**Background**

Schools and hobbyists who learn robotics want a small tank chassis that already runs, so that they can spend their time on controllers, sensors and code. They need a two-tracked, electrically driven chassis, sold as a kit without battery or controller. We are a components maker with our own lines and toolroom. Purpose-made pieces are welcome, and so are catalogue parts.

**Goals**

- 20,000 kits a year.
- Carry 0.5 kg on a flat top.
- Drive both ways and turn on the spot with that payload on a hard, level floor. Straight ahead it reaches at least 0.3 m/s.
- Run from 6 V, and take no more than 8 W in steady straight driving.
- Each driving wheel bears 0.23 N m when its track jams.
- The user can open a track and replace one damaged piece of it with hand tools, leaving the wheels on.
- Users drill holes of their own in the top with a hand drill. We also change its hole pattern between batches.

**Constraints**

- At most 225 mm across the tracks, 175 mm long and 80 mm high, not counting loose leads.
- At most 500 g without payload.
- At least 12 mm of floor clearance between the tracks.
- The top takes an Arduino Uno R3, a bare board of 68.6 x 53.4 mm. From the board's corner its holes lie at (13.97, 2.54), (15.24, 50.8), (66.04, 7.62) and (66.04, 35.56) mm.
- The top also takes a micro servo, which needs an opening of 23 x 12.5 mm and two screws 28 mm apart.
- The user's motor driver gives 1.5 A on each of two channels. Motor leads come up to the top and end in single 2.54 mm jumper plugs.
- Dry indoor use. The chassis is handled with bare hands, so no edge may cut.

**Design reasoning**

### What the payload and a jammed track ask for

I allow 0.43 kg for the chassis. With the payload that makes 0.93 kg, or 9.1 N. If the frame rocks on two opposite wheels, each carries 4.6 N.

The driving wheels get a pitch radius of 24.6 mm, and the tracks' centres stand 158 mm apart.

- **Straight:** I assume a drag of 15% of the weight. That is 0.68 N a track, or 0.017 N m a wheel.
- **Turning on the spot:** the weight rests under the wheels, 50 mm fore and aft of the middle. At a friction of 0.5 each track needs 0.5 × 9.1 × 50 / 158 = 1.44 N, or 0.035 N m. With the track's own drag I expect 0.04 to 0.06 N m.
- **Jam:** 0.23 N m / 24.6 mm = 9.3 N of pull in the track.

### Choices that set the layout

| Question | Taken | Alternative, and why it loses |
|---|---|---|
| Track | Hinged links on pins | A one-piece rubber belt: one tear scraps it, and the wheels must come off |
| Wheelbase | 99.8 mm | 118 mm, which fills the 175 mm limit: turning takes 0.042 N m in place of 0.035 |
| Motors | Right-angle gearmotors along the side plates | In-line ones of about 45 mm: 98 − 90 = 8 mm is left between them |
| Frame | Flat boards and angle brackets | A moulded tub: its hole pattern is fixed in the tool. Folded aluminium: it conducts under bare boards |
| Driving wheel | Carried by the gearmotor's shaft | An axle in two bearings of its own: it spares the shaft, but needs a bearing carrier and alignment |

There are no road wheels. On a level floor the two end wheels carry the load.

### Motors that suit four small cells

A TT gearmotor (48:1) gives 200 rpm free and 0.08 N m stalled at 6 V, and draws 0.2 A free and 1.5 A stalled. Its running torque is 0.03 N m. Twenty teeth at 7.7 mm move the track 154 mm a turn.

Fresh cells give about 6.4 V, at which a stalled motor alone would draw 1.5 × 6.4 / 6 = 1.6 A, more than the driver gives. So each motor has a 0.47 Ω resistor in its black lead. With the motor's own 6 / 1.5 = 4 Ω it holds the stall to 6.4 / 4.47 = 1.43 A. At 6 V the stall is 1.34 A, which leaves 0.08 × (1.34 − 0.2) / (1.5 − 0.2) = 0.070 N m.

Behind the resistor the speed at 0.017 N m is about 149 rpm, or 0.38 m/s. At the full 0.03 N m it is 0.29 m/s, so the drag may rise to 0.028 N m a wheel before the speed falls under 0.3 m/s.

Turning on the spot exceeds the running torque but not the stall torque, so it is for seconds at a time.

### Forty-six links and the right sag

Twenty links wrap the two wheels and 13 span each run, which would be taut at 100.1 mm. At 99.8 mm the loop has 0.6 mm to spare, and the top run sags √(3/8 × 99.8 × 0.6) ≈ 5 mm. A slot lets the idler's axle move 1 mm each way to set this.

One tooth ring runs in a 3.4 mm window in each link. It is 2.2 mm thick, so the track can wander 0.6 mm each way. On the idler two guide horns run between the treads.

The track runs close past the side screws, so these have 2 mm heads. Over their washers they clear the track by 1.7 mm. A 3 mm head would leave 0.7 mm, and the wander would use nearly all of it.

### Getting torque across to the wheel

The motor's shaft ends 6 mm outside the side plate, while the wheel's hub starts 13 mm further out. A zinc coupling bridges the gap. On the shaft's narrow flats 0.23 N m makes about 13 MPa at the edges. The coupling's 12 mm hexagon passes the same torque to the ABS wheel at under 3 MPa.

The sprocket is split, so each half leaves a plain two-part mould. Moulded whole, the space between its tooth rings would need slides. Two ribs key the halves. One 2.5 x 30 screw draws both halves and the coupling on to the shaft, and goes 8 mm into its end.

A tooth loaded at its tip by the whole 9.3 N sees most stress 1.6 mm below the tip: 9.3 × 1.6 × 6 / (1.6 × 3.4²) ≈ 5 MPa.

### An idler that turns on a clamped axle

An M4 x 50 screw clamps a 13 mm brass sleeve, a 21 mm spacer, two washers and the plate. The idler's hub, with the floors of its two dishes, is 12.6 mm long. It therefore keeps 0.4 mm of end play with the nut tightened, though too much force would crush the sleeve's thin wall, so a tightening torque must be worked out for the instructions. If a jam pulls on both runs of the track, the axle takes 2 × 9.3 = 18.6 N. The screw's core then sees 18.6 × 27.5 / 3.04 ≈ 168 MPa, which a steel socket screw bears, as even class 8.8 yields at 640 MPa.

### Boards and brackets

The deck is 137 x 78 x 3 mm. With 5 N in the middle of its 98 mm span, the section through the lead holes sees 122 / 99 ≈ 1.2 MPa. On the deck's end the same load makes 5 × 19.5 / 73 ≈ 1.3 MPa beside the servo's opening, or 2.7 MPa if it stands on one corner and half the section takes it all. Plywood bears some 30 MPa. The side plates come from the same sheet.

Wheel load pries at the brackets. If one takes it all, its level leg sees up to 4.6 × 46 / 4.4 ≈ 48 MPa at the hole. With all 9.1 N on one wheel it would be 95 MPa, and 304 yields at about 205 MPa.

| Piece | Material | Process | What the process asks of it |
|---|---|---|---|
| Deck, side plates | Plywood | Laser cutting | Flat outlines; a new hole pattern needs no tool |
| Brackets | Stainless steel 304 | Stamping, tumbling | One bend, with an inside radius of 2.5 mm |
| Track links | Acetal | Injection moulding | Side cores for the pin bores |
| Track pins | Stainless steel 304 | Cold heading, knurling, pointing, tumbling | A small head over a 3 mm knurl; from there to the point the shank keeps the wire's size |
| Sprocket halves | ABS | Injection moulding | Draft along the axle |
| Couplings | Zinc | Die casting, tumbling | Parting at the hexagon's shoulder |
| Idler spools | ABS | Injection moulding | Two slides for treads and waist |
| Idler dishes | ABS | Injection moulding | Gate hidden under the floor |

Gearmotors with their resistors, leads with their plugs, sleeves, spacers, screws, nuts and washers are bought.

### Leads

Each motor has two 150 mm leads. The black one starts from the resistor, which is soldered to the motor's tag and lies behind the motor. On a stall the resistor turns 1.43² × 0.47 = 0.96 W into heat, so it is a 2 W part in a sleeve. The leads rise through a 6 mm hole at the middle of the deck's edge. Two 2.54 mm plugs side by side measure 5.7 mm across their corners, so they pass together. An Uno covers most or all of a lead hole, so it must stand on spacers.

### Building it and opening a track

1. Fit dishes, sleeve, axle screw, spacer and washer to the idler.
2. Join the sprocket halves, and close the track round both wheels.
3. Screw gearmotor and brackets to the side plate, and push on the coupling.
4. Fit the wheels with their track, then the hub screw. Set the sag and tighten the axle's nut.
5. Bolt on the deck and feed the leads up.

To open a track, the user pushes a pin of the bottom run inward with a thin punch. It passes under the side plate. Two pins free one link. A gearmotor comes out once its wheels are off.

### Check against the brief

| Target | Verdict |
|---|---|
| 225 x 175 x 80 mm | Met: 204 mm with the track's wander, 157 mm with the idler right out, 70 mm over the screw heads |
| 500 g | Met: design mass 405 g; the pieces add up to an estimated 430 g, to be weighed |
| 12 mm floor clearance | Met: 14 mm under the side plates |
| 0.5 kg payload | Met in deck, brackets and axles wherever the load stands: 2.7, 95 and 82 MPa against 30, 205 and 640; the motor's plastic shaft is to be tested |
| 0.3 m/s, 8 W | To be tested both ways: 0.38 m/s and 5.7 W at the assumed drag |
| Turning on the spot | To be tested: 0.04 to 0.06 N m against 0.070 stalled behind the resistor |
| 0.23 N m at a driving wheel | Met in the wheel and coupling: 5 MPa in an ABS tooth, which bears about 40, and 13 MPa in the zinc socket, which bears over 200; the gearmotor's own teeth and plastic shaft are to be tested |
| 1.5 A a channel | Not shown: 6.4 / (4 + 0.47) = 1.43 A stalled on fresh cells, where the motor alone would draw 1.6 A, but 1.48 A at 6.6 V, and the 4 Ω is nominal. Stall currents must be measured over a batch, and the resistor raised if one passes 1.5 A. The resistor costs some speed and turning torque |
| Opening a track | Met: the pin lies 3.5 mm over the floor, and the side plate starts at 14 mm; how well a used pin grips again is to be tested |
| Uno, servo, jumper plugs | Met, with the Uno on spacers: its four holes are 3.2 mm, the servo has 23 x 12.5 mm and screws 28 mm apart, and each lead ends in a single plug |
| Drilling, changing holes | Met: 3 mm plywood, cut by laser without a tool |
| Dry indoor use | Met: plywood, plastics and stainless, plated or blackened steel suit dry air |
| No cutting edges | To be tested by hand; brackets, pins and couplings are tumbled |
| 20,000 a year | Suited to these processes; press and laser hours still to be planned |

**Weak spots that stay open**

- The overhung plastic shaft is the weakest piece. I estimate that about 24 N on one sprocket bends it, so a drop could do so. Unless the buyer rules out drops, the coupling needs a bearing of its own on the side plate, which isn't drawn yet.
- The slot takes up 2 mm of loop growth, or 0.04 mm of wear a hinge. After that the sag grows, and the user must fit new links and pins.

I don't accept that a stalled motor gets dangerously hot, which a 3 A battery fuse won't stop. This need is not met. Before release each motor must gain a thermal switch on its can, which breaks one lead before the can or the resistor burns a hand, tested on a stall behind the resistor and through turns on the spot.

Two things have to be worked out first. One is the temperature at which the switch opens: a stall puts 1.43² × 4 = 8.2 W into the windings and straight driving 0.48² × 4 = 0.9 W, and how warm each makes the can must be measured. The other is the switch's seat, as the can's flats lie under the motor's strap. The model doesn't have the thermal switches yet.

design.py (build123d, millimetres) builds the pieces and their assembly, and ends with product, the parts list, where each made piece names the folder of its shop programs. Its other words: bodies: what moves as one, the first standing still; joins: how the copies of a body hold; joints: a tree, each at 0 in the pose drawn; flexible: thin and springy; loops: pins that close a linkage; couples: gears, screws, belts and cables; rolls: how it runs on the floor; cables: drawn only; order: each copy with the way it comes from, and how far; show: about six seconds of the product at work; along: threaded on before the wire is fixed; carries: the load of its use; yearly: how many are made in a year; spec: the ratings, loads, sizes and flows of such a product; drives: what moves each axis; tools: tool points with their payload; tolerances: datums, sizes and fits that matter, by piece. Part 1 of 2:

FILE: design.py
"""Small tracked robot chassis: plywood frame, two bought TT gearmotors, two pinned plastic tracks.

X runs across the tracks, Y along the travel with the drive end at -Y, Z up.
"""
from functools import cache
from math import acos, atan2, cos, degrees, dist, hypot, pi, radians, sin, tan

from build123d import *


DRAFT, FINE_DRAFT = 1, 0.6  # degrees: on moulded walls, and in the gearbox and in bores
SLOPE, FINE_SLOPE = tan(radians(DRAFT)), tan(radians(FINE_DRAFT))

# ---- Track. A link is drawn from its outer edge (x = 0), its own pin on the X axis, its tread up.
TRACK_WIDTH, TRACK_OUTSIDE = 45, 101.5
LINKS, PITCH = 46, 7.7
PIN_D, PIN_LENGTH, PIN_POINT = 1.2, 44, 1.5  # the long point finds each bore and draws it into line
PIN_HEAD_D, PIN_HEAD, HEAD_SINK = 1.8, 0.4, 0.5  # the head stops on the floor of a counterbore in the inner edge
KNURL_D, KNURL_LENGTH = 1.35, 3  # over the crests, under the head; drawn plain
PIN_SEAT, PIN_FREE = 1.25, 1.4  # the bores in a pin's own link and in the fingers of the link before
SEAT_BAND = 0.035  # plus or minus, on the seat that the knurl bites into
EYE_Y = PITCH - (PIN_FREE - PIN_D) / 2  # a pulled pin lies on the far side of its eye, at the true pitch
KNUCKLE_R, HINGE_PLAY = 1.6, 0.2
HINGE_RANGE = (-9, 25)  # degrees from straight: backward, and toward the wheels
BAR_FROM, BAR_TO, BAR_TOP, BAR_END_R, BAR_BLEND = -0.8, 1.5, 3.4, 3, 0.5
NOTCHES, NOTCH_WIDTH, NOTCH_DEPTH = (15, 26, 36), 1, 0.6
FINGERS = ((6, 9), (15.5, 20.5), (26.5, 29.5), (37.5, 40.5))
FINGER_FLARE, FINGER_TOP, FINGER_RIB_END = 1.6, 2.8, 6.2
POCKET_RIM, POCKET_DEPTH = 0.8, 0.7  # in the tread of each finger and of the inner edge's tab
EDGE_TAB, EDGE_TAB_FROM = 3, 2.65
HORNS, HORN_HEIGHT, HORN_THICK, HORN_BASE, HORN_TIP = (11.7, 30.3), 5.5, 1.8, 3.6, 2
# The outer tooth ring runs outside the webs, and the inner one in the window between them, which guides the track within 0.6 each way
WEB_FROM, WEB_TOP, WINDOW = 5, 0.2, (HORNS[1] + HORN_THICK / 2, 34.6)
WEB_LEAD = (0.6, 1.2)  # across and up: the chamfer under a web's edge, which leads a tooth in

# ---- Sprocket. Both halves are drawn about Z, outward, from the outer face of their tooth ring.
TEETH, TIP_R, TOOTH_THICK = 20, 27, 2.2
PITCH_R = PITCH / 2 / sin(pi / TEETH)
SEAT_R, FLANK_ANGLE, TOOTH_ROUND = 1.8, 24, 0.8
TAPER_R, TOOTH_TAPER = 24.3, 0.7  # from this radius to its tip a tooth thins by so much on each side
OUTER_RING_X, INNER_RING_X = 100.8, 69.7
FACE_R, FACE_RISE, FACE_GROOVE_R, RIVET_R = 22.4, 0.4, 21.3, 19.9
RIM_R, RIM_WALL, RIM_DEPTH = 17.2, 1.8, 7
SPOKES, SPOKE_THICK = 10, 2.1
HUB_R, HUB_SINK, HUB_DEPTH, HUB_RING_R = 10, 4.2, 12, 8
HUB_BORE_R, HUB_TUBE_R, HUB_FLOOR = 5.25, 7, 2
HUB_SCREW_D, HUB_SCREW_LENGTH, HUB_HOLE = 2.5, 30, 2.7  # through both halves and the coupling, into the shaft's end
JOINT_X = 78  # where the halves meet
GATE_R, GATE_POCKET, GATE_SINK = 5.5, 2.8, 0.6  # the gate on the outer hub's end, and the room for its vestige in the inner half
RIB_WIDTH, RIB_HEIGHT, COLLAR_R, COLLAR_HEIGHT = 1.4, 2.2, 9, 3
BOWL_R, BOWL_FLOOR_R, BOSS_R, BOSS_X, LUGS = 15, 11.5, 8.75, 71, 3
COUPLING_D, COUPLING_HEX = 11, 12
COUPLING_X, HEX_PLAY = 50.5, 0.1  # its nose covers 7.5 of the shaft's 8 mm flats
COUPLING_LENGTH = JOINT_X - HUB_FLOOR - COUPLING_X
COUPLING_HEX_LENGTH = JOINT_X - HUB_FLOOR - BOSS_X  # all of it lies in the sprocket's boss
SOCKET_PLAY, SOCKET_FLOOR, SOCKET_LEAD = 0.02, 3, 0.4  # a push fit on the TT output shaft, whose end seats on the floor
COUPLING_CORE = (5, 4.2)  # the hollow round the hub screw, at its mouth and its bottom

# ---- Idler, drawn about Z from its middle
IDLER_X, IDLER_R, IDLER_HALF, TREAD_WIDTH = 80.5, 22.65, 17.5, 7
DISH_R, DISH_SEAT, DISH_EDGE, DISH_CENTRE, DISH_WALL = 19.7, 14.3, 16.8, 13.2, 1.5
DISH_PLAY, NUBS, NUB_WIDTH, NUB_CRUSH = 0.1, 3, 4, 0.04  # the dish's rim is clear of the spool, and only its nubs press
DISH_PAD_R, DISH_COLLAR_R, DISH_BORE_R, DISH_COLLAR_TOP = 7.2, 5, 4, 14.6
DISH_STUDS, DISH_STUD_R = 6, 6.2
DISH_GATE_R, DISH_LAND_R = 4.5, 3.6  # the gate under a dish's floor, and the land on the spool's hub, which steps down round it for the vestige
WAIST_R, WAIST_HALF, SPOOL_WALL, SPOOL_RIBS, IDLER_PLAY = 8.5, 6, 1.8, 6, 0.2
AXLE_D, AXLE_LENGTH, AXLE_HOLE, BEARING_HALF = 4, 50, 4.2, 4.8
THRUST_HALF = BEARING_HALF + DISH_WALL  # the dishes' floors, between the screw's head and the spacer
# The axle's nut draws head, sleeve, spacer, washers and plate solid. The wheel turns on the sleeve, which is longer than its hub.
SLEEVE_D, SLEEVE_BORE, SLEEVE_LENGTH, IDLER_BORE = 5, 4.1, 2 * (THRUST_HALF + IDLER_PLAY), 5.2
SPACER_D, SPACER_LENGTH = 7, 21
AXLE_WASHER_D, AXLE_WASHER = 12, 1  # ISO 7093 M4: wide, to spare the plywood round the slot

# ---- Frame
AXLE_Z, SPROCKET_Y, WHEELBASE = 28.1, -57, 99.8
IDLER_Y = SPROCKET_Y + WHEELBASE
BOARD, BOARD_LENGTH, BOARD_CORNER = 3, 137, 1.5
DECK_WIDTH, DECK_TOP = 78, 66
PLATE_X, PLATE_BOTTOM, PLATE_TOP = 49, 14, 52.5
BRACKET_Y, BRACKET_WIDTH, BRACKET_THICK, BRACKET_BEND, BRACKET_REACH = 49, 15, 1.5, 2.5, 16
DECK_UNDER, PLATE_OUT = DECK_TOP - BOARD, PLATE_X + BOARD
DECK_SCREW_X, SIDE_SCREW_Z = PLATE_X - BRACKET_REACH, DECK_UNDER - BRACKET_REACH
M3_HOLE, WASHER_D, WASHER = 3.2, 10, 0.8
FRAME_SCREW_LENGTH, LOW_HEAD = 12, 2  # the side screws have low heads, which the tracks clear by 1.7
LEAD_HOLE, LEAD_HOLE_X = 6, 33.5
SERVO_Y, SERVO_OPENING, SERVO_SCREWS, SERVO_HOLE = 53, (23, 12.5), 28, 2.2  # SG90 micro servo
COUPLING_CLEARANCE = 12  # the coupling's nose turns inside the side plate
# Two screws from outside form a shallow thread in a gearbox's mounting holes, through both halves; M3 bolts and nuts fit as well
MOTOR_SCREW_D, MOTOR_SCREW_LENGTH, MOTOR_SCREW_HOLE, MOTOR_WASHER = 3.5, 19, 3.7, 0.5
AXLE_SLOT = 2  # sets the track's sag, and takes up 2 mm of the loop's length each way
DECK_HOLES = {
    10.5: [(0, -30), (0, 22.5)],
    5: [(x, -59) for x in (-22.5, -6.5, 11, 27)],
    4: [(0, -62), (0, -42.5), *[(x, y) for x in (-34, 34) for y in (-59, 59)],
        *[(x, y) for x in (-19.5, 15.5) for y in (26.5, 63.5)]],
}
UNO_HOLES = [(13.97, 2.54), (15.24, 50.8), (66.04, 7.62), (66.04, 35.56)]  # Arduino Uno R3, from the corner of its 68.6 x 53.4 board
UNO_CORNERS = {0: (-34.3, -30), 180: (37, 22.5)}  # the board lies across the deck either way round: its turn, and that corner's place

# ---- TT gearmotor, bought complete. It is drawn with its output on Z, the motor at +X, the peg's face at +Z.
BOX_HALF, BOX_FACE, BOX_BACK, BOX_CORNER, BOX_WALL = 11.2, 9.4, 25.8, 4.5, 1.2
BOX_FLOOR, GEARBOX_X = BOX_FACE - BOX_WALL, PLATE_X - BOX_FACE
NECK_END, NECK_FLAT = 37, 8.45
HOOK_X, HOOK_LENGTH, HOOK_WIDTH, HOOK_TOP, HOOK_SLIT = 31.5, 3, 5, 10, 1.2
TAB_LENGTH, TAB_WIDTH, TAB_HALF, TAB_HOLE = 5, 5, 1.3, 2.6
MOUNTS, MOUNT_HOLE = [(20.3, y) for y in (-8.75, 8.75)], 3  # TT gearbox mounting holes, through both halves
CASE_SCREWS, CASE_SCREW_SEAT = [(22.6, y) for y in (-5.4, 5.4)], 7.3
CORNER_HOLES, CORNER_HOLE = [(24.2, y) for y in (-9.2, 9.2)], 1.6
CASE_HOLE, CASE_SCREW_D = 2.5, 2.2
DOWELS, DOWEL_D, DOWEL_LENGTH = [(-8.4, y) for y in (-8.4, 8.4)], 1.6, 2.4
PEG_D, PEG_HEIGHT = 4, 1.8
SHAFT_D, SHAFT_FLATS, SHAFT_HALF, SHAFT_FLAT_LENGTH = 5.4, 3.7, 18.4, 8  # TT output shaft
SHAFT_HOLE, SHAFT_HOLE_DEPTH = 2, 9  # in each end, for a wheel's screw
SOCKET_DEPTH = GEARBOX_X + SHAFT_HALF - COUPLING_X
JOURNAL_COLLAR_D, JOURNAL_COLLAR = 7.2, 0.8  # round the shaft on the wheel's side
GEAR_PIN_D, GEAR_PIN_LENGTH, BORE_PLAY = 2, 18, 0.05
JOURNAL_D, GEAR_BORE = SHAFT_D + BORE_PLAY, GEAR_PIN_D + BORE_PLAY
MODULE, BACKLASH, PRESSURE_ANGLE = 0.5, 0.1, 20
PINION, CROWN, PINION_SHIFT = 8, 26, 0.3
STAGES = ((9, 36, 0.3), (18, 27, 0.2), (13, 32, 0.2))  # driving teeth, driven teeth, shift; 48:1 with the crown
GEAR_CENTRES = MODULE * (STAGES[0][0] + STAGES[0][1]) / 2
CROWN_Z = (-5, -4.4, -3.1, 1.4, 2.95)  # hub, disc, pinion, spacer, top; the hub lies on its boss, where the teeth push it
CROWN_R, CROWN_TIP = (6.5, 7.4), -1.7
SECOND_Z, THIRD_Z, OUTPUT_Z = (-1.1, 1.1, 5.5), (3, 5, 8.15), (5.55, 7.75, 8.15)
PINION_LENGTH, GEAR_FLOAT = 4.5, 0.05
PINION_BORE = 1.95  # on the motor's knurled shaft, whose crests of 2.15 are drawn plain
MOTOR_X, MOTOR_D, MOTOR_FLATS, CAN_LENGTH, CAP_LENGTH = BOX_BACK, 20, 15, 20.5, 4.5  # size 130 can
NOSE_D, NOSE_LENGTH, TAIL_D, TAIL_LENGTH, ROTOR_D, ROTOR_REACH = 6, 1.6, 10, 2, 2, 9.5
CRIMP_Y, CRIMP_WIDTH, CRIMP_LENGTH = 5.5, 2, 2.5  # the can's tabs hold the cap by four notches
MOTOR_BACK = MOTOR_X + CAN_LENGTH + CAP_LENGTH
TAG_X, TAG_Y, TAG_LENGTH = MOTOR_BACK - 2, 5.6, 3
# The resistor holds a stalled motor under the driver's 1.5 A on fresh cells. One leg lies on a tag, and the black lead starts from the other
RESISTOR_D, RESISTOR_LENGTH, RESISTOR_WIRE, RESISTOR_LEGS = 4.5, 11, 0.8, (4.5, 1.5)  # 0.47 ohm, 2 W, in its sleeve
STRAP_THICK, STRAP_WIDTH, STRAP_HEAD, STRAP_TIP, STRAP_EYE = 0.8, 8.5, 11, 29, 14
STRAP_STRETCH = 0.3  # its legs are so much short of the hooks, and pull the motor home
TERMINAL, TERMINAL_LENGTH, TERMINAL_PIN, LEAD_D = 2.54, 14, 4, 1.3  # 2.54 mm jumper

# The sign of X on each side, and how far its sprocket stands turned about its outward axis
SIDES = {"left": -1, "right": 1}
SPROCKET_ANGLE = {"left": 6, "right": 8}


def outline(points, plane=Plane.XZ):
    """A closed polygon on a plane; on XZ it is the half section of a round piece."""
    with BuildSketch(plane) as sketch:
        with BuildLine():
            Polyline(*points, close=True)
        make_face()
    return sketch.sketch


def polar(r, angle):
    return r * cos(radians(angle)), r * sin(radians(angle))


def posts(places, d, z):
    """Circles of one size at height z."""
    with BuildSketch(Plane.XY.offset(z)) as sketch:
        with Locations(*places):
            Circle(d / 2)
    return sketch.sketch


# ---------------------------------------------------------------- frame

def make_deck():
    with BuildPart() as deck:
        with BuildSketch():
            RectangleRounded(DECK_WIDTH, BOARD_LENGTH, BOARD_CORNER)
            for d, places in DECK_HOLES.items():
                with Locations(*places):
                    Circle(d / 2, mode=Mode.SUBTRACT)
            for turn, corner in UNO_CORNERS.items():
                with Locations(Location(corner, turn)), Locations(*UNO_HOLES):
                    Circle(M3_HOLE / 2, mode=Mode.SUBTRACT)
            with GridLocations(2 * DECK_SCREW_X, 2 * BRACKET_Y, 2, 2):
                Circle(M3_HOLE / 2, mode=Mode.SUBTRACT)
            with GridLocations(2 * LEAD_HOLE_X, 0, 2, 1):
                Circle(LEAD_HOLE / 2, mode=Mode.SUBTRACT)
            with Locations((0, SERVO_Y)):
                Rectangle(*SERVO_OPENING, mode=Mode.SUBTRACT)
                with GridLocations(SERVO_SCREWS, 0, 2, 1):
                    Circle(SERVO_HOLE / 2, mode=Mode.SUBTRACT)
        extrude(amount=BOARD)
    return deck.part


def make_side_plate():
    """Drawn flat: x is the chassis' Y, y the height over the floor."""
    with BuildPart() as plate:
        with BuildSketch():
            with Locations((0, (PLATE_TOP + PLATE_BOTTOM) / 2)):
                RectangleRounded(BOARD_LENGTH, PLATE_TOP - PLATE_BOTTOM, BOARD_CORNER)
            with Locations((-BRACKET_Y, SIDE_SCREW_Z), (BRACKET_Y, SIDE_SCREW_Z)):
                Circle(M3_HOLE / 2, mode=Mode.SUBTRACT)
            with Locations((SPROCKET_Y, AXLE_Z)):
                Circle(COUPLING_CLEARANCE / 2, mode=Mode.SUBTRACT)
                with Locations(*MOUNTS):
                    Circle(MOTOR_SCREW_HOLE / 2, mode=Mode.SUBTRACT)
                with Locations((GEAR_CENTRES, 0)):
                    Circle(PEG_D / 2 + 0.15, mode=Mode.SUBTRACT)
            with Locations((IDLER_Y, AXLE_Z)):
                SlotCenterToCenter(AXLE_SLOT, AXLE_HOLE, mode=Mode.SUBTRACT)
        extrude(amount=BOARD)
    return plate.part


def make_bracket():
    """The outer corner is the origin; the legs run along -X and -Z."""
    leg, outer_r = BRACKET_REACH + BRACKET_WIDTH / 2, BRACKET_BEND + BRACKET_THICK
    with BuildPart() as bracket:
        with BuildSketch(Plane.XZ) as angle:
            Rectangle(leg, leg, align=Align.MAX)
            with Locations((-BRACKET_THICK, -BRACKET_THICK)):
                Rectangle(leg, leg, align=Align.MAX, mode=Mode.SUBTRACT)
            fillet(angle.vertices().sort_by_distance((0, 0))[0], outer_r)
            fillet(angle.vertices().sort_by_distance((-BRACKET_THICK, -BRACKET_THICK))[0], BRACKET_BEND)
        extrude(amount=BRACKET_WIDTH / 2, both=True)
        for plane, turn in ((Plane.XY, 0), (Plane.YZ, 90)):
            with BuildSketch(plane):
                SlotCenterToCenter(2 * BRACKET_REACH, BRACKET_WIDTH, rotation=turn)
                with PolarLocations(BRACKET_REACH, 1, 180 + turn):
                    Circle(M3_HOLE / 2, mode=Mode.SUBTRACT)
            extrude(amount=leg, both=True, mode=Mode.INTERSECT)
    return bracket.part


# ---------------------------------------------------------------- track

def link_hollows():
    """The slots under the tread bar in which the fingers of the link before turn, and the coring of the wide finger."""
    room = KNUCKLE_R + HINGE_PLAY
    with BuildPart() as slots:
        for x0, x1 in FINGERS:
            with BuildSketch(Plane.YZ.offset(x0 - HINGE_PLAY)):
                Circle(room)
                Rectangle(room, 2 * room, align=(Align.MAX, Align.CENTER))
                Rectangle(2 * room, room, align=(Align.CENTER, Align.MAX))
            extrude(amount=x1 - x0 + 2 * HINGE_PLAY)
        with BuildSketch(Plane.XY.offset(-KNUCKLE_R)):
            with Locations((sum(FINGERS[1]) / 2, PITCH / 2)):
                Rectangle(3, 1.8)
        extrude(amount=2.8, taper=DRAFT)
    return slots.part


def pin_head_room():
    """The counterbore for a pin's head, with the lead-in to its seat."""
    floor, r = TRACK_WIDTH - HEAD_SINK, PIN_HEAD_D / 2 + 0.1
    with BuildPart() as room:
        revolve(outline([(floor - 0.3, 0), (floor - 0.3, PIN_SEAT / 2 - 0.05), (floor, PIN_SEAT / 2 + 0.1), (floor, r),
                         (TRACK_WIDTH + 3, r), (TRACK_WIDTH + 3, 0)], Plane.XY), Axis.X)
    return room.part


def make_track_link():
    web_end, rim = PITCH - KNUCKLE_R - 2 * HINGE_PLAY, POCKET_RIM
    with BuildPart() as link:
        with BuildSketch(Plane.XZ.offset(-BAR_FROM)) as bar:
            Rectangle(TRACK_WIDTH, BAR_TOP, align=Align.MIN)
            fillet(bar.vertices().group_by(Axis.Y)[-1], BAR_END_R)
        extrude(amount=BAR_FROM - BAR_TO)
        fillet([edge for edge in link.edges().filter_by(Plane.XZ) if edge.center().Z > 0], BAR_BLEND)
        with BuildSketch(Plane.XZ.offset(-BAR_FROM)):
            with Locations(*[(x, BAR_TOP) for x in NOTCHES]):
                Trapezoid(1.6 * NOTCH_WIDTH, 2 * NOTCH_DEPTH, 65, rotation=180)
        extrude(amount=BAR_FROM - BAR_TO, mode=Mode.SUBTRACT)
        with BuildSketch(Plane.YZ):
            Circle(KNUCKLE_R)
        extrude(amount=TRACK_WIDTH)
        for x0, x1 in ((WEB_FROM, WINDOW[0]), (WINDOW[1], TRACK_WIDTH)):
            web = [(x0, WEB_TOP), (x0, WEB_LEAD[1] - KNUCKLE_R), (x0 + WEB_LEAD[0], -KNUCKLE_R), (x1, -KNUCKLE_R), (x1, WEB_TOP)]
            extrude(outline(web), web_end, dir=(0, 1, 0))
        with Locations((TRACK_WIDTH, KNUCKLE_R + 0.05, 0)):  # the notch that sets off the inner edge's tab
            Box(4, EDGE_TAB_FROM - KNUCKLE_R - 0.05, 2 * BAR_TOP, align=(Align.CENTER, Align.MIN, Align.CENTER), mode=Mode.SUBTRACT)
        with BuildSketch(Plane.XY.offset(WEB_TOP)):
            with Locations((TRACK_WIDTH - EDGE_TAB / 2, (EDGE_TAB_FROM + web_end) / 2)):
                Rectangle(EDGE_TAB, web_end - EDGE_TAB_FROM)
                Rectangle(EDGE_TAB - 2 * rim, web_end - EDGE_TAB_FROM - 2 * rim, mode=Mode.SUBTRACT)
        extrude(amount=POCKET_DEPTH)
        for x0, x1 in FINGERS:
            with BuildSketch(Plane.YZ.offset(x0)):
                with BuildLine():
                    Polyline((PITCH, KNUCKLE_R), (BAR_TO, KNUCKLE_R), (BAR_TO, -KNUCKLE_R), (PITCH, -KNUCKLE_R))
                    ThreePointArc((PITCH, -KNUCKLE_R), (PITCH + KNUCKLE_R, 0), (PITCH, KNUCKLE_R))
                make_face()
            extrude(amount=x1 - x0)
            rib = [(x0, BAR_TO), (x1 + FINGER_FLARE, BAR_TO), (x1, web_end), (x1, FINGER_RIB_END), (x0, FINGER_RIB_END)]
            extrude(outline(rib, Plane.XY.offset(WEB_TOP)), FINGER_TOP - WEB_TOP, dir=(0, 0, 1))
            pocket = [(x0 + rim, BAR_TO + 0.2), (x1 + FINGER_FLARE - rim - 0.1, BAR_TO + 0.2),
                      (x1 - rim + 0.1, FINGER_RIB_END - rim), (x0 + rim, FINGER_RIB_END - rim)]
            extrude(outline(pocket, Plane.XY.offset(FINGER_TOP)), POCKET_DEPTH, dir=(0, 0, -1), mode=Mode.SUBTRACT)
        for x in HORNS:
            with BuildSketch(Plane.XY.offset(-KNUCKLE_R)):
                with Locations((x, PITCH / 2)):
                    Rectangle(HORN_THICK, HORN_BASE)
            with BuildSketch(Plane.XY.offset(-KNUCKLE_R - HORN_HEIGHT)):
                with Locations((x, PITCH / 2)):
                    Rectangle(HORN_THICK - 0.6, HORN_TIP)
            loft()
        add(link_hollows(), mode=Mode.SUBTRACT)
        with BuildSketch(Plane.YZ):
            Circle(PIN_SEAT / 2)
            with Locations((EYE_Y, 0)):
                Circle(PIN_FREE / 2)
        extrude(amount=TRACK_WIDTH, mode=Mode.SUBTRACT)
        add(pin_head_room(), mode=Mode.SUBTRACT)
    return link.part


def track_pin_profile():
    """As (r, z), from the head to the point that goes in first."""
    r, head, knurl, knurl_end = PIN_D / 2, PIN_HEAD_D / 2, KNURL_D / 2, PIN_HEAD + KNURL_LENGTH
    return [(0, 0), (head - 0.1, 0), (head, 0.1), (head, PIN_HEAD), (knurl, PIN_HEAD), (knurl, knurl_end), (r, knurl_end + 0.2),
            (r, PIN_LENGTH - PIN_POINT), (0.2, PIN_LENGTH), (0, PIN_LENGTH)]


def make_track_pin():
    with BuildPart() as pin:
        revolve(outline(track_pin_profile()), Axis.Z)
    return pin.part


def track_runs(sag):
    """The length of the pins' line round one wheel, and the radius and length of the top run.
    The top run hangs as an arc that leaves each wheel sag radians past its top."""
    hang_r = WHEELBASE / 2 / sin(sag) - PITCH_R
    return PITCH_R * (pi + sag), hang_r, 2 * sag * hang_r


def track_length(sag):
    wrap, _, hang = track_runs(sag)
    return 2 * wrap + hang + WHEELBASE


def track_point(s, sag):
    """The (y, z) that lies s along the pins' line, from the bottom of the sprocket, up round it and on to the idler."""
    wrap, hang_r, hang = track_runs(sag)
    s %= track_length(sag)
    if s < wrap:
        return SPROCKET_Y - PITCH_R * sin(s / PITCH_R), AXLE_Z - PITCH_R * cos(s / PITCH_R)
    if s < wrap + hang:
        a = (s - wrap) / hang_r - sag
        return SPROCKET_Y + WHEELBASE / 2 + hang_r * sin(a), AXLE_Z + (hang_r + PITCH_R) * cos(sag) - hang_r * cos(a)
    if s < 2 * wrap + hang:
        a = (s - wrap - hang) / PITCH_R - sag
        return IDLER_Y + PITCH_R * sin(a), AXLE_Z + PITCH_R * cos(a)
    return IDLER_Y - (s - 2 * wrap - hang), AXLE_Z - PITCH_R


def zero_of(rising, low, high):
    for _ in range(30):
        middle = (low + high) / 2
        low, high = (middle, high) if rising(middle) < 0 else (low, middle)
    return low


@cache
def closed_loop(seat_angle):
    """The (y, z) of all pins, with the sag at which the loop closes. The first lies seat_angle over level on the sprocket."""
    start = PITCH_R * radians(90 + seat_angle)

    def walk(sag):
        run = [start]
        for _ in range(LINKS):
            last = track_point(run[-1], sag)
            run.append(zero_of(lambda s: dist(track_point(s, sag), last) - PITCH, run[-1], run[-1] + 2 * PITCH))
        return run

    sag = zero_of(lambda a: start + track_length(a) - walk(a)[-1], 0.02, 0.35)
    return [track_point(s, sag) for s in walk(sag)[:-1]]


def track_spans(side, turn=0):
    """Each link's own pin and the next one, when the sprocket has turned so far about X.
    The right track is the left one end for end, so that the open edge is outside on both."""
    sign, step = SIDES[side], 360 / TEETH
    passed, angle = divmod(sign * (step / 2 - SPROCKET_ANGLE[side]) - turn, step)
    pins = [closed_loop(angle)[int(passed - sign * k) % LINKS] for k in range(LINKS + 1)]
    return list(zip(pins, pins[1:]))


def link_places(side):
    sign, places = SIDES[side], []
    for (y0, z0), (y1, z1) in track_spans(side):
        inward, along = Vector(-sign, 0, 0), Vector(0, y1 - y0, z1 - z0)
        places.append(Plane((sign * TRACK_OUTSIDE, y0, z0), inward, inward.cross(along)).location)
    return places


def link_headings(side, turn=0):
    return [degrees(atan2(z1 - z0, y1 - y0)) for (y0, z0), (y1, z1) in track_spans(side, turn)]


# ---------------------------------------------------------------- wheels

def tooth_ring(bore_r):
    """A tooth stands on +X. The knuckles of the track lie in the round seats, and the tapered tips steer each link on to the ring."""
    reach = 2 * (TIP_R - PITCH_R)
    touch = polar(SEAT_R, 90 + FLANK_ANGLE)
    mouth = (touch[0] + reach, touch[1] + reach * tan(radians(FLANK_ANGLE)))
    with BuildSketch() as gap:
        with BuildLine():
            ThreePointArc(touch, (-SEAT_R, 0), (touch[0], -touch[1]))
            Polyline(touch, mouth, (mouth[0], -mouth[1]), (touch[0], -touch[1]))
        make_face()
    past_r = TIP_R + 0.5
    thinned = TOOTH_TAPER * (past_r - TAPER_R) / (TIP_R - TAPER_R)
    with BuildPart() as ring:
        with BuildSketch() as teeth:
            with PolarLocations(0, 1, 180 / TEETH):
                Circle(TIP_R)
            with PolarLocations(PITCH_R, TEETH, 180 / TEETH):
                add(gap.sketch, mode=Mode.SUBTRACT)
            fillet([v for v in teeth.vertices() if hypot(v.X, v.Y) > TIP_R - 0.01], TOOTH_ROUND)
        extrude(amount=-TOOTH_THICK)
        revolve(outline([(bore_r, 0), (TAPER_R, 0), (past_r, -thinned), (past_r, thinned - TOOTH_THICK), (TAPER_R, -TOOTH_THICK),
                         (bore_r, -TOOTH_THICK)]), Axis.Z, mode=Mode.INTERSECT)
    return ring.part


def spoke_front():
    """The arc of the spokes' front edges, from inside the rim down into the sunken hub."""
    return (RIM_R + 0.7, -0.5), ((RIM_R + HUB_R) / 2, -2), (HUB_R - 0.7, -HUB_SINK - 1.2)


def make_outer_sprocket():
    end, hub_face = JOINT_X - OUTER_RING_X, -HUB_SINK + 0.3
    tube_lean, rim_lean = SLOPE * (-end - HUB_SINK), SLOPE * RIM_DEPTH
    skirt, under = HUB_R - 1.5, -HUB_SINK - HUB_FLOOR
    outer_end, _, inner_end = spoke_front()
    with BuildPart() as spoke:
        with BuildSketch(Plane.XZ):
            with BuildLine():
                ThreePointArc(*spoke_front())
                Polyline(inner_end, (inner_end[0], -HUB_DEPTH + 0.2), (outer_end[0], -RIM_DEPTH + 1), outer_end)
            make_face()
        revolve(axis=Axis.Z)
        front, back = SPOKE_THICK / 2, SPOKE_THICK / 2 - SLOPE * HUB_DEPTH
        extrude(outline([(-front, 0), (-back, -HUB_DEPTH), (back, -HUB_DEPTH), (front, 0)], Plane.YZ),
                TIP_R, dir=(1, 0, 0), mode=Mode.INTERSECT)
    with BuildPart() as wheel:
        add(tooth_ring(RIM_R + RIM_WALL / 2))
        revolve(outline([(RIM_R, FACE_RISE), (FACE_GROOVE_R - 0.3, FACE_RISE), (FACE_GROOVE_R, FACE_RISE - 0.3),
                         (FACE_GROOVE_R + 0.3, FACE_RISE), (FACE_R, FACE_RISE), (FACE_R, -1), (RIM_R + RIM_WALL, -1),
                         (RIM_R + RIM_WALL - rim_lean, -RIM_DEPTH), (RIM_R + rim_lean, -RIM_DEPTH), (RIM_R, -1.3)]), Axis.Z)
        with Locations((0, 0, FACE_RISE)), PolarLocations(RIVET_R, TEETH):
            Cone(0.55, 0.4, 0.3, align=(Align.CENTER, Align.CENTER, Align.MIN))
        revolve(outline([(HUB_HOLE / 2, end), (HUB_HOLE / 2, end + HUB_FLOOR), (HUB_BORE_R - tube_lean, end + HUB_FLOOR),
                         (HUB_BORE_R, hub_face), (HUB_RING_R, hub_face), (HUB_RING_R, -HUB_SINK), (HUB_R, -HUB_SINK),
                         (HUB_R, -HUB_SINK - 1), (HUB_R - rim_lean, -HUB_DEPTH), (skirt + rim_lean, -HUB_DEPTH), (skirt, under),
                         (HUB_TUBE_R + tube_lean, under), (HUB_TUBE_R, end + 0.5), (HUB_TUBE_R - 0.5, end)]), Axis.Z)
        with PolarLocations(0, SPOKES, -180 / TEETH):
            add(spoke.part)
        with BuildSketch(Plane.XY.offset(end)):  # two ribs key the halves together
            with PolarLocations(HUB_TUBE_R + 0.5, 2, 90):
                Rectangle(RIB_HEIGHT, RIB_WIDTH)
        extrude(amount=under - end + 0.2, taper=-DRAFT)
    return wheel.part


def make_inner_sprocket():
    top, boss = JOINT_X - INNER_RING_X, BOSS_X - INNER_RING_X
    floor, pilot = top - HUB_FLOOR, HUB_TUBE_R + 0.15
    with BuildPart() as wheel:
        add(tooth_ring(BOWL_R + 1))
        revolve(outline([(HUB_HOLE / 2, floor), (BOWL_FLOOR_R, floor), (BOWL_R, -TOOTH_THICK),
                         (BOWL_R + 1.5, -TOOTH_THICK), (BOWL_R + 1.5, 0), (BOWL_FLOOR_R + 1.3, top), (COLLAR_R, top),
                         (COLLAR_R, top + COLLAR_HEIGHT), (pilot + 0.4, top + COLLAR_HEIGHT), (pilot, top + COLLAR_HEIGHT - 0.4),
                         (pilot, top), (HUB_HOLE / 2, top)]), Axis.Z)
        with BuildSketch(Plane.XY.offset(top)):  # slots for the ribs
            Rectangle(RIB_WIDTH + 0.25, 2 * COLLAR_R + 1)
        extrude(amount=COLLAR_HEIGHT, mode=Mode.SUBTRACT)
        with BuildSketch(Plane.XY.offset(top)):  # pockets for the outer half's gate, whichever way round it goes in
            with PolarLocations(GATE_R, 2):
                Circle(GATE_POCKET / 2)
        extrude(amount=-GATE_SINK, taper=10, mode=Mode.SUBTRACT)
        with BuildSketch(Plane.XY.offset(floor)):
            Circle(BOSS_R)
        extrude(amount=boss - floor, taper=DRAFT)
        with BuildSketch(Plane.XY.offset(floor)):
            with PolarLocations(BOSS_R, LUGS, 90):
                Rectangle(2.6, 2.4)
        extrude(amount=boss - floor, taper=DRAFT)
        with BuildSketch(Plane.XY.offset(boss)):  # socket for a 12 mm hexagon coupling
            RegularPolygon(COUPLING_HEX / 2 + HEX_PLAY, 6, major_radius=False)
        extrude(amount=floor - boss, taper=DRAFT, mode=Mode.SUBTRACT)
    return wheel.part


def make_coupling():
    """Drawn from the end that goes on the shaft. The socket's flats carry the torque; the hub screw draws its floor on to the shaft's end."""
    r, body, floor = COUPLING_D / 2, COUPLING_LENGTH - COUPLING_HEX_LENGTH, SOCKET_DEPTH + SOCKET_FLOOR
    nose, (mouth, bottom), lead = r - SLOPE * body, COUPLING_CORE, 2 * SOCKET_LEAD
    d, flats = SHAFT_D + SOCKET_PLAY, SHAFT_FLATS + SOCKET_PLAY
    with BuildPart() as coupling:
        extrude(hexagon(COUPLING_HEX, body), COUPLING_HEX_LENGTH, taper=DRAFT)
        revolve(outline([(0, body), (r + 2, body), (r + 2, COUPLING_LENGTH - 2), (r, COUPLING_LENGTH), (0, COUPLING_LENGTH)]),
                Axis.Z, mode=Mode.INTERSECT)
        revolve(outline([(0, 0), (nose - 0.5, 0), (nose, 0.5), (r, body), (0, body)]), Axis.Z)
        extrude(flat_sided(d, flats, Plane.XY), SOCKET_DEPTH, mode=Mode.SUBTRACT)
        loft([flat_sided(d + lead, flats + lead, Plane.XY), flat_sided(d - lead, flats - lead, Plane.XY.offset(lead))], mode=Mode.SUBTRACT)
        revolve(outline([(0, SOCKET_DEPTH), (HUB_HOLE / 2, SOCKET_DEPTH), (HUB_HOLE / 2 + 0.1, floor), (bottom / 2, floor + 0.7),
                         (mouth / 2, COUPLING_LENGTH), (0, COUPLING_LENGTH)]), Axis.Z, mode=Mode.SUBTRACT)
    return coupling.part


def make_idler_spool():
    back, bore = IDLER_HALF - TREAD_WIDTH, IDLER_BORE / 2
    lean, room = FINE_SLOPE * WAIST_HALF, WAIST_R - SPOOL_WALL
    with BuildPart() as spool:
        revolve(outline([(bore, 0), (WAIST_R, 0), (WAIST_R, WAIST_HALF), (DISH_R - 3, back - 0.2), (IDLER_R - 0.6, back), (IDLER_R, back + 0.6),
                         (IDLER_R, IDLER_HALF - 1), (IDLER_R - 1, IDLER_HALF), (DISH_R + 0.5, IDLER_HALF), (DISH_R, DISH_EDGE),
                         (DISH_R, DISH_SEAT), (DISH_R - 0.1, back + SPOOL_WALL), (DISH_R - 3.5, back + SPOOL_WALL),
                         (room + lean, WAIST_HALF + 1), (room, SPOOL_WALL / 2), (bore + SPOOL_WALL + lean, SPOOL_WALL / 2),
                         (bore + SPOOL_WALL, BEARING_HALF - GATE_SINK), (DISH_LAND_R + lean, BEARING_HALF - GATE_SINK),
                         (DISH_LAND_R, BEARING_HALF), (bore + lean + 0.3, BEARING_HALF), (bore + lean, BEARING_HALF - 0.3)]), Axis.Z)
        with BuildSketch(Plane.XY.offset(DISH_SEAT)):  # ribs that the dish is pressed home on
            with PolarLocations(DISH_R - 0.5, SPOOL_RIBS):
                Rectangle(2.4, 1.2)
        extrude(amount=back + 1 - DISH_SEAT, taper=-DRAFT)
        mirror(about=Plane.XY)
    return spool.part


def make_idler_dish():
    """Its floor lies on the spool's hub, so the axle keeps it in; its nubs centre it, and hold it until the wheel is fitted."""
    r, pad, eye = DISH_R - DISH_PLAY, DISH_CENTRE + 0.4, IDLER_BORE / 2
    lean = SLOPE * (DISH_COLLAR_TOP - THRUST_HALF)
    nub = [(r - 0.5, DISH_SEAT + 0.8), (r - 0.05, DISH_SEAT + 0.8), (DISH_R + NUB_CRUSH, DISH_SEAT + 1.3), (DISH_R + NUB_CRUSH, DISH_EDGE), (r - 0.5, DISH_EDGE)]
    with BuildPart() as dish:
        revolve(outline(nub), Axis.Z)
        with BuildSketch():
            with PolarLocations(DISH_R, NUBS, 180 / NUBS):
                Rectangle(2, NUB_WIDTH)
        extrude(amount=IDLER_HALF, mode=Mode.INTERSECT)
        revolve(outline([(DISH_BORE_R, DISH_COLLAR_TOP), (DISH_COLLAR_R, DISH_COLLAR_TOP), (DISH_COLLAR_R, pad), (DISH_PAD_R, pad),
                         (DISH_PAD_R, DISH_CENTRE), (r - 1, DISH_EDGE), (r, DISH_EDGE), (r, DISH_SEAT + 0.8), (r - 0.5, DISH_SEAT),
                         (r - DISH_WALL, DISH_SEAT), (r - DISH_WALL, DISH_EDGE - DISH_WALL - 0.3), (DISH_PAD_R, DISH_CENTRE - DISH_WALL),
                         (DISH_COLLAR_R + 0.3, DISH_CENTRE - DISH_WALL), (DISH_COLLAR_R + 0.3 - lean, BEARING_HALF),
                         (eye + 0.3, BEARING_HALF), (eye, BEARING_HALF + 0.3), (eye, THRUST_HALF - 0.15), (eye + 0.15, THRUST_HALF),
                         (DISH_BORE_R - lean, THRUST_HALF)]), Axis.Z)
        with Locations((0, 0, pad)), PolarLocations(DISH_STUD_R, DISH_STUDS):
            Cone(0.65, 0.5, 0.7, align=(Align.CENTER, Align.CENTER, Align.MIN))
    return dish.part


# ---------------------------------------------------------------- the bought gearmotor

def spur(teeth, shift, z, gap_first=False):
    """Involute teeth at height z, with a tooth (or a gap) on +X."""
    pitch_r, alpha = MODULE * teeth / 2, radians(PRESSURE_ANGLE)
    base_r, root_r, tip_r = pitch_r * cos(alpha), pitch_r + MODULE * (shift - 1.15), pitch_r + MODULE * (shift + 0.9)
    thick = MODULE * (pi / 2 + 2 * shift * tan(alpha)) - BACKLASH / 2

    def half(r):
        a = acos(min(base_r / r, 1))
        return degrees(thick / 2 / pitch_r + tan(alpha) - alpha - tan(a) + a)

    foot = max(base_r, root_r)
    flank = [foot, (foot + tip_r) / 2, tip_r]
    with BuildSketch() as tooth:
        with BuildLine():
            for way in (-1, 1):
                ThreePointArc(*[polar(r, way * half(r)) for r in flank])
            Line(polar(tip_r, -half(tip_r)), polar(tip_r, half(tip_r)))
            Polyline(*[polar(r, way * half(foot)) for r, way in ((foot, -1), (root_r - 0.2, -1), (root_r - 0.2, 1), (foot, 1))])
        make_face()
    with BuildSketch(Plane.XY.offset(z)) as gear:
        Circle(root_r)
        with PolarLocations(0, teeth, 180 / teeth * gap_first):
            add(tooth.sketch)
    return gear.sketch


def crown_tooth(r):
    """A crown tooth's section at radius r: the rack that the pinion rolls on there."""
    alpha, rolling = radians(PRESSURE_ANGLE), r * PINION / CROWN
    a = acos(MODULE * PINION / 2 * cos(alpha) / rolling)
    pinion = 2 * rolling * ((pi / 2 + 2 * PINION_SHIFT * tan(alpha)) / PINION + tan(alpha) - alpha - tan(a) + a)
    half = lambda z: min((2 * pi * r / CROWN - pinion - BACKLASH) / 2 - (rolling + z) * tan(a), 0.42 * 2 * pi * r / CROWN)
    knee = CROWN_TIP - 0.7
    return outline([(way * half(max(z, knee)), z) for way, zs in ((1, (CROWN_TIP, knee, CROWN_Z[2])), (-1, (CROWN_Z[2], knee, CROWN_TIP)))
                    for z in zs], Plane.YZ.offset(r))


def make_pinion():
    """Drawn from the end that goes on the motor's shaft."""
    with BuildPart() as pinion:
        extrude(spur(PINION, PINION_SHIFT, 0), PINION_LENGTH)
        Hole(PINION_BORE / 2)
        chamfer(pinion.faces().sort_by(Axis.Z)[0].inner_wires()[0].edges(), 0.2)
    return pinion.part


def make_crown_gear():
    hub, disc, face, spacer, top = CROWN_Z
    teeth, _, shift = STAGES[0]
    with BuildPart() as tooth:
        loft([crown_tooth(r) for r in CROWN_R], ruled=True)
    with BuildPart() as gear:
        extrude(posts([(0, 0)], 2 * CROWN_R[1] + 0.2, disc), face - disc)
        extrude(posts([(0, 0)], 4.4, hub), disc - hub)
        extrude(spur(teeth, shift, face, gap_first=True), spacer - face)
        extrude(posts([(0, 0)], 3.5, spacer), top - spacer)
        with PolarLocations(0, CROWN, 180 / CROWN):
            add(tooth.part)
        Hole(GEAR_BORE / 2)
    return gear.part


def compound_gear(stage, heights, bore, wheel_gap, pinion_gap):
    """The wheel that the stage drives, with the next stage's pinion on top of it."""
    (_, wheel, shift), (pinion, _, next_shift) = STAGES[stage:stage + 2]
    low, middle, high = heights
    with BuildPart() as gear:
        extrude(spur(wheel, -shift, low, wheel_gap), middle - low)
        extrude(spur(pinion, next_shift, middle, pinion_gap), high - middle)
        Hole(bore / 2)
    return gear.part


def make_second_gear():
    return compound_gear(0, SECOND_Z, JOURNAL_D, wheel_gap=True, pinion_gap=False)


def make_third_gear():
    return compound_gear(1, THIRD_Z, GEAR_BORE, wheel_gap=False, pinion_gap=True)


def make_output_shaft():
    _, teeth, shift = STAGES[2]
    low, high, collar = OUTPUT_Z
    r, end = SHAFT_D / 2, SHAFT_HALF
    with BuildPart() as shaft:
        extrude(spur(teeth, -shift, low, gap_first=True), high - low)
        revolve(outline([(0, end), (r - 0.3, end), (r, end - 0.3), (r, collar), (4, collar), (4, low), (r, low),
                         (r, 0.3 - end), (r - 0.3, -end), (0, -end)]), Axis.Z)
        for way in (-1, 1):
            with BuildSketch(Plane.XY.offset(way * end)):
                with GridLocations(0, SHAFT_FLATS + r, 1, 2):
                    Rectangle(SHAFT_D, r)
            extrude(amount=-way * SHAFT_FLAT_LENGTH, mode=Mode.SUBTRACT)
            extrude(posts([(0, 0)], SHAFT_HOLE, way * end), -way * SHAFT_HOLE_DEPTH, mode=Mode.SUBTRACT)
    return shaft.part


def box_outline(inset):
    with BuildSketch() as sketch:
        with Locations((inset - BOX_HALF, 0)):
            Rectangle(BOX_HALF + BOX_BACK - 2 * inset, 2 * (BOX_HALF - inset), align=(Align.MIN, Align.CENTER))
        fillet(sketch.vertices().group_by(Axis.X)[0], BOX_CORNER - inset)
    return sketch.sketch


def flat_sided(d, flats, plane):
    """The section of a size 130 can: a circle between two flats."""
    with BuildSketch(plane) as sketch:
        Circle(d / 2)
        Rectangle(d + 1, flats, mode=Mode.INTERSECT)
    return sketch.sketch


def motor_bed(up):
    """The motor's room in the neck. Its end wall leans for draft."""
    wall = BOX_BACK - 0.1
    with BuildPart() as bed:
        extrude(flat_sided(MOTOR_D + 0.2, MOTOR_FLATS + 0.1, Plane.YZ.offset(wall - 1)), NECK_END)
        split(bisect_by=Plane((wall, 0, 0), z_dir=(1, 0, -up * FINE_SLOPE)))
        with BuildSketch(Plane.YZ.offset(BOX_BACK + 1)):
            Circle(NOSE_D / 2 + 0.05)
        extrude(amount=-NOSE_LENGTH - 1.2)
    return bed.part


def gearbox_half(up, hook_top):
    """What both halves share. They meet at z = 0; up is 1 for the cover and -1 for the base."""
    with BuildPart() as room:
        extrude(box_outline(BOX_WALL), up * BOX_FLOOR, taper=FINE_DRAFT)
        fillet(room.faces().sort_by(Axis.Z)[-(up > 0)].edges(), 0.4)
    with BuildPart() as half:
        extrude(box_outline(0), up * BOX_FACE, taper=FINE_DRAFT)
        fillet(half.faces().sort_by(Axis.Z)[-(up > 0)].edges(), 0.3)
        extrude(flat_sided(2 * BOX_HALF - 0.3, 2 * NECK_FLAT, Plane.YZ.offset(BOX_BACK - 0.5)), NECK_END - BOX_BACK + 1)
        split(bisect_by=Plane((NECK_END, 0, 0), z_dir=(-1, 0, -up * SLOPE)))
        with BuildSketch():
            with Locations((-BOX_HALF - TAB_LENGTH / 2 + 0.5, 0)):
                RectangleRounded(TAB_LENGTH + 1, TAB_WIDTH, 0.6)
            with Locations((-BOX_HALF - TAB_LENGTH / 2, 0)):
                Circle(TAB_HOLE / 2, mode=Mode.SUBTRACT)
        extrude(amount=up * TAB_HALF)
        hook = [(HOOK_X, NECK_FLAT), (HOOK_X, hook_top), (HOOK_X + HOOK_LENGTH / 2, hook_top), (HOOK_X + HOOK_LENGTH, NECK_FLAT)]
        extrude(outline([(x, up * z) for x, z in hook]), HOOK_WIDTH / 2, both=True)
        split(bisect_by=Plane.XY, keep=Keep.TOP if up > 0 else Keep.BOTTOM)
        add(room.part, mode=Mode.SUBTRACT)
        for places, d in ((MOUNTS, 4.7), (CASE_SCREWS, 4.5), (DOWELS, 3.8), (CORNER_HOLES, 3)):
            extrude(posts(places, d, up * BOX_FLOOR), -up * BOX_FLOOR, taper=FINE_DRAFT)
        add(motor_bed(up), mode=Mode.SUBTRACT)
        with Locations((HOOK_X, 0, up * NECK_FLAT)):
            Box(HOOK_SLIT, HOOK_WIDTH, 2, align=(Align.MAX, Align.CENTER, Align.CENTER), mode=Mode.SUBTRACT)
        extrude(posts(MOUNTS, MOUNT_HOLE, 0), up * BOX_FACE, mode=Mode.SUBTRACT)
    return half.part


def make_gearbox_base():
    pin, thrust = [(GEAR_CENTRES, 0)], SECOND_Z[0] - GEAR_FLOAT
    with BuildPart() as base:
        add(gearbox_half(-1, HOOK_TOP))
        extrude(posts([(0, 0)], 8.4, -BOX_FLOOR), BOX_FLOOR + thrust, taper=FINE_DRAFT)  # carries the second gear
        extrude(posts(pin, 2 * CROWN_R[1] + 0.8, CROWN_Z[1] - 0.4), thrust - CROWN_Z[1] + 0.5, taper=-DRAFT, mode=Mode.SUBTRACT)
        extrude(posts(pin, 4.6, -BOX_FLOOR), BOX_FLOOR + CROWN_Z[0], taper=DRAFT)
        extrude(posts(pin, GEAR_PIN_D - 0.02, -BOX_FLOOR), BOX_FLOOR, mode=Mode.SUBTRACT)
        extrude(posts([(0, 0)], JOURNAL_D, 0), -BOX_FACE, mode=Mode.SUBTRACT)
        extrude(posts(CORNER_HOLES, CORNER_HOLE, 0), -BOX_FACE, mode=Mode.SUBTRACT)
        extrude(posts(CASE_SCREWS, CASE_SCREW_D, 0), -7, mode=Mode.SUBTRACT)
        extrude(posts(DOWELS, DOWEL_D, 0), DOWEL_LENGTH, taper=2)
    return base.part


def make_gearbox_cover():
    """Its hook ends flush with the face that lies on the side plate."""
    pin = [(GEAR_CENTRES, 0)]
    with BuildPart() as cover:
        add(gearbox_half(1, BOX_FACE - 0.05))
        extrude(posts(pin, PEG_D, BOX_FACE), PEG_HEIGHT, taper=3)
        extrude(posts(pin, GEAR_PIN_D + 0.05, BOX_FLOOR), GEAR_PIN_LENGTH - 2 * BOX_FLOOR + 0.3, mode=Mode.SUBTRACT)
        extrude(posts([(0, 0)], JOURNAL_COLLAR_D, BOX_FACE), JOURNAL_COLLAR)
        extrude(posts([(0, 0)], JOURNAL_D, BOX_FLOOR), BOX_WALL + JOURNAL_COLLAR, mode=Mode.SUBTRACT)
        extrude(posts(CASE_SCREWS, 5, BOX_FLOOR), CASE_SCREW_SEAT - BOX_FACE)  # pads under the screw heads
        extrude(posts(CASE_SCREWS, CASE_HOLE, 0), BOX_FACE, taper=FINE_DRAFT, mode=Mode.SUBTRACT)
        extrude(posts(CASE_SCREWS, 4.4, CASE_SCREW_SEAT), BOX_FACE, mode=Mode.SUBTRACT)
        extrude(posts(DOWELS, DOWEL_D + 0.2, 0), DOWEL_LENGTH + 0.4, taper=DRAFT, mode=Mode.SUBTRACT)
    return cover.part


def make_motor_strap():
    tip, corner, middle = (STRAP_TIP, NECK_FLAT + 0.12), (MOTOR_BACK, NECK_FLAT - 0.12), (MOTOR_BACK, 0)
    back = MOTOR_BACK + STRAP_THICK
    with BuildPart() as strap:
        with BuildSketch(Plane.XZ) as u:
            with BuildLine():
                Polyline(tip, corner, middle, (back, 0), (back, corner[1] + STRAP_THICK), (STRAP_TIP, tip[1] + STRAP_THICK), close=True)
            make_face()
            fillet(u.vertices().sort_by_distance((back, BOX_FACE))[0], 0.8 + STRAP_THICK)
            fillet(u.vertices().sort_by_distance(corner)[0], 0.8)
            mirror(about=Plane.XZ)
        extrude(amount=STRAP_HEAD / 2, both=True)
        with BuildSketch():
            with Locations((STRAP_TIP, 0)):
                RectangleRounded(NECK_END + 1.5 - STRAP_TIP, STRAP_HEAD, 3, align=(Align.MIN, Align.CENTER))
            with Locations((HOOK_X, 0)):
                Rectangle(back - HOOK_X, STRAP_WIDTH, align=(Align.MIN, Align.CENTER))
            with Locations((HOOK_X + STRAP_STRETCH, 0)):
                Rectangle(HOOK_LENGTH + 0.6, HOOK_WIDTH + 0.6, align=(Align.MIN, Align.CENTER), mode=Mode.SUBTRACT)
        extrude(amount=BOX_HALF, both=True, mode=Mode.INTERSECT)
        with BuildSketch(Plane.YZ.offset(MOTOR_BACK)):
            Circle(STRAP_EYE / 2)
        extrude(amount=STRAP_THICK)
        with BuildSketch(Plane.YZ.offset(MOTOR_BACK)):
            Circle(TAIL_D / 2 + 0.1)
        extrude(amount=STRAP_THICK, mode=Mode.SUBTRACT)
    return strap.part


def make_motor_can():
    """The motor's parts are drawn along Z from the can's front face, the shaft toward -Z."""
    with BuildPart() as can:
        extrude(flat_sided(MOTOR_D, MOTOR_FLATS, Plane.XY), CAN_LENGTH)
        fillet(can.edges().group_by(Axis.Z)[0], 0.8)
        extrude(posts([(0, 0)], NOSE_D, 0), -NOSE_LENGTH)
        extrude(flat_sided(MOTOR_D - 1.2, MOTOR_FLATS - 1.2, Plane.XY.offset(1)), CAN_LENGTH, mode=Mode.SUBTRACT)
        with BuildSketch(Plane.XY.offset(3.5)):  # two ferrite magnets
            Circle(MOTOR_D / 2 - 0.3)
            Rectangle(MOTOR_D, 11, mode=Mode.INTERSECT)
            Circle(6.7, mode=Mode.SUBTRACT)
        extrude(amount=12)
        Hole(ROTOR_D / 2 + 0.02)
    return can.part

def make_motor_cap():
    back = CAN_LENGTH + CAP_LENGTH
    with BuildPart() as cap:
        extrude(flat_sided(MOTOR_D, MOTOR_FLATS, Plane.XY.offset(CAN_LENGTH)), CAP_LENGTH)
        fillet(cap.edges().group_by(Axis.Z)[-1], 0.8)
        extrude(posts([(0, 0)], TAIL_D, back), TAIL_LENGTH)
        extrude(posts([(0, 0)], 8, CAN_LENGTH), CAP_LENGTH - 1, mode=Mode.SUBTRACT)
        with BuildSketch(Plane.XY.offset(CAN_LENGTH)):
            with GridLocations(MOTOR_D - 2, 2 * CRIMP_Y, 2, 2):
                Rectangle(3.2, CRIMP_WIDTH)
        extrude(amount=CRIMP_LENGTH, mode=Mode.SUBTRACT)
        with Locations((0, 0, back + TAIL_LENGTH)):
            Hole(ROTOR_D / 2 + 0.02)
    return cap.part


def make_motor_rotor():
    """Shaft, three wound poles and commutator."""
    with BuildPart() as rotor:
        extrude(posts([(0, 0)], ROTOR_D, -ROTOR_REACH), ROTOR_REACH + CAN_LENGTH + CAP_LENGTH + TAIL_LENGTH + 0.5)
        with BuildSketch(Plane.XY.offset(5)):
            Circle(6.4)
            with PolarLocations(5.5, 3, 60):
                Rectangle(4, 1.6, mode=Mode.SUBTRACT)
        extrude(amount=9)
        with Locations((0, 0, 9.5)), PolarLocations(3, 3):
            Box(3.6, 4.6, 13)
        extrude(posts([(0, 0)], 4, 1.15), CAN_LENGTH + CAP_LENGTH - 2.3)
    return rotor.part


def make_motor_tag():
    with BuildPart() as tag:
        with BuildSketch():
            Rectangle(2, TAG_LENGTH, align=(Align.CENTER, Align.MIN))
            with Locations((0, TAG_LENGTH - 1)):
                Circle(0.5, mode=Mode.SUBTRACT)
        extrude(amount=0.15, both=True)
    return tag.part


def make_motor_resistor():
    """Drawn along Z from the end that is soldered to the tag."""
    with BuildPart() as resistor:
        extrude(posts([(0, 0)], RESISTOR_WIRE, 0), RESISTOR_LENGTH + sum(RESISTOR_LEGS))
        extrude(posts([(0, 0)], RESISTOR_D, RESISTOR_LEGS[0]), RESISTOR_LENGTH)
    return resistor.part


# ---------------------------------------------------------------- other bought parts

def make_terminal():
    """A jumper housing along Z, with its pin toward -Z."""
    with BuildPart() as terminal:
        Box(TERMINAL, TERMINAL, TERMINAL_LENGTH, align=(Align.CENTER, Align.CENTER, Align.MIN))
        Box(0.64, 0.64, TERMINAL_PIN, align=(Align.CENTER, Align.CENTER, Align.MAX))
        with Locations((0, TERMINAL / 2, 6)):
            Box(1.4, 0.8, 4, mode=Mode.SUBTRACT)
    return terminal.part


def hexagon(across, z):
    with BuildSketch(Plane.XY.offset(z)) as sketch:
        RegularPolygon(across / 2, 6, major_radius=False)
    return sketch.sketch


def make_cap_screw(d, length, low=False):
    head, height, key = (5.5, LOW_HEAD, 2) if low else {3: (5.5, 3, 2.5), 4: (7, 4, 3)}[d]  # DIN 7984 M3, ISO 4762
    with BuildPart() as screw:
        revolve(outline([(0, -length), (0.38 * d, -length), (d / 2, 0.12 * d - length), (d / 2, 0), (head / 2, 0),
                         (head / 2, height - 0.1 * d), (0.45 * head, height), (0, height)]), Axis.Z)
        extrude(hexagon(key, height), -0.55 * d, mode=Mode.SUBTRACT)
    return screw.part


def make_tapping_screw(d, length):
    head, height = 1.9 * d, 0.83 * d
    with BuildPart() as screw:
        revolve(outline([(0, -length), (0.2, -length), (d / 2, 0.8 * d - length), (d / 2, 0), (head / 2, 0),
                         (head / 2, 0.55 * height), (head / 3, height), (0, height)]), Axis.Z)
        with Locations((0, 0, height)), PolarLocations(0, 2, angular_range=180):
            Box(d, 0.2 * d, height, mode=Mode.SUBTRACT)
    return screw.part


def make_nut(d, locking=False):
    across, height, overall = {3: (5.5, 2.4, 4), 4: (7, 3.2, 5)}[d]  # ISO 4032, ISO 10511
    r, edge = across / 2, 0.1 * across
    with BuildPart() as nut:
        extrude(hexagon(across, 0), height)
        revolve(outline([(0, 0), (r, 0), (r + edge, 0.8 * edge), (r + edge, height - 0.8 * edge), (r, height), (0, height)]),
                Axis.Z, mode=Mode.INTERSECT)
        if locking:
            revolve(outline([(0, height), (0.95 * r, height), (0.95 * r, overall - 0.5), (0.8 * r, overall), (0, overall)]), Axis.Z)
        Hole(d / 2)
    return nut.part


def make_washer(bore, outside, thick=WASHER):
    with BuildPart() as washer:
        extrude(posts([(0, 0)], outside, 0), thick)
        Hole(bore / 2)
    return washer.part


def make_pin(d, length):
    with BuildPart() as pin:
        extrude(posts([(0, 0)], d, 0), length)
        chamfer(pin.edges().filter_by(GeomType.CIRCLE), 0.1 * d)
    return pin.part


# ---------------------------------------------------------------- where things stand

def across(side, x, y, z, facing=1):
    """A place x from the middle on that side, with its Z outward (or inward, facing -1) and its X toward the idlers."""
    sign = SIDES[side]
    return Plane((sign * x, y, z), (0, 1, 0), (sign * facing, 0, 0)).location


def gearbox(side):
    return across(side, GEARBOX_X, SPROCKET_Y, AXLE_Z)


def motor(side):
    return gearbox(side) * Plane((MOTOR_X, 0, 0), (0, 1, 0), (1, 0, 0)).location


def resistor_place(side):
    """Its leg lies along the outer face of the tag at the gearbox's -Y, and its body behind the motor."""
    return gearbox(side) * Pos(TAG_X - 1, -TAG_Y - 0.15 - RESISTOR_WIRE / 2, -(MOTOR_FLATS + TAG_LENGTH) / 2) * Rot(0, 90, 0)


def on_output(side, x):
    return across(side, x, SPROCKET_Y, AXLE_Z) * Rot(0, 0, SPROCKET_ANGLE[side])


def on_axle(side, x, facing=1):
    return across(side, x, IDLER_Y, AXLE_Z, facing)


# Turns of each shaft for one of the output, about the gearbox's Z
THIRD_RATIO = -STAGES[2][1] / STAGES[2][0]
SECOND_RATIO = -THIRD_RATIO * STAGES[1][1] / STAGES[1][0]
CROWN_RATIO = -SECOND_RATIO * STAGES[0][1] / STAGES[0][0]
ROTOR_RATIO = CROWN_RATIO * CROWN / PINION


def geared(side, x, ratio):
    return gearbox(side) * Pos(x, 0, 0) * Rot(0, 0, ratio * SPROCKET_ANGLE[side])


def rotor(side):
    return motor(side) * Rot(0, 0, ROTOR_RATIO * SPROCKET_ANGLE[side])


def both(place):
    return [place(side) for side in SIDES]


def corners(place):
    return [place(side, y) for side in SIDES for y in (-BRACKET_Y, BRACKET_Y)]


def on_deck(side, y, z, up=1):
    return Plane((SIDES[side] * DECK_SCREW_X, y, z), (1, 0, 0), (0, 0, up)).location
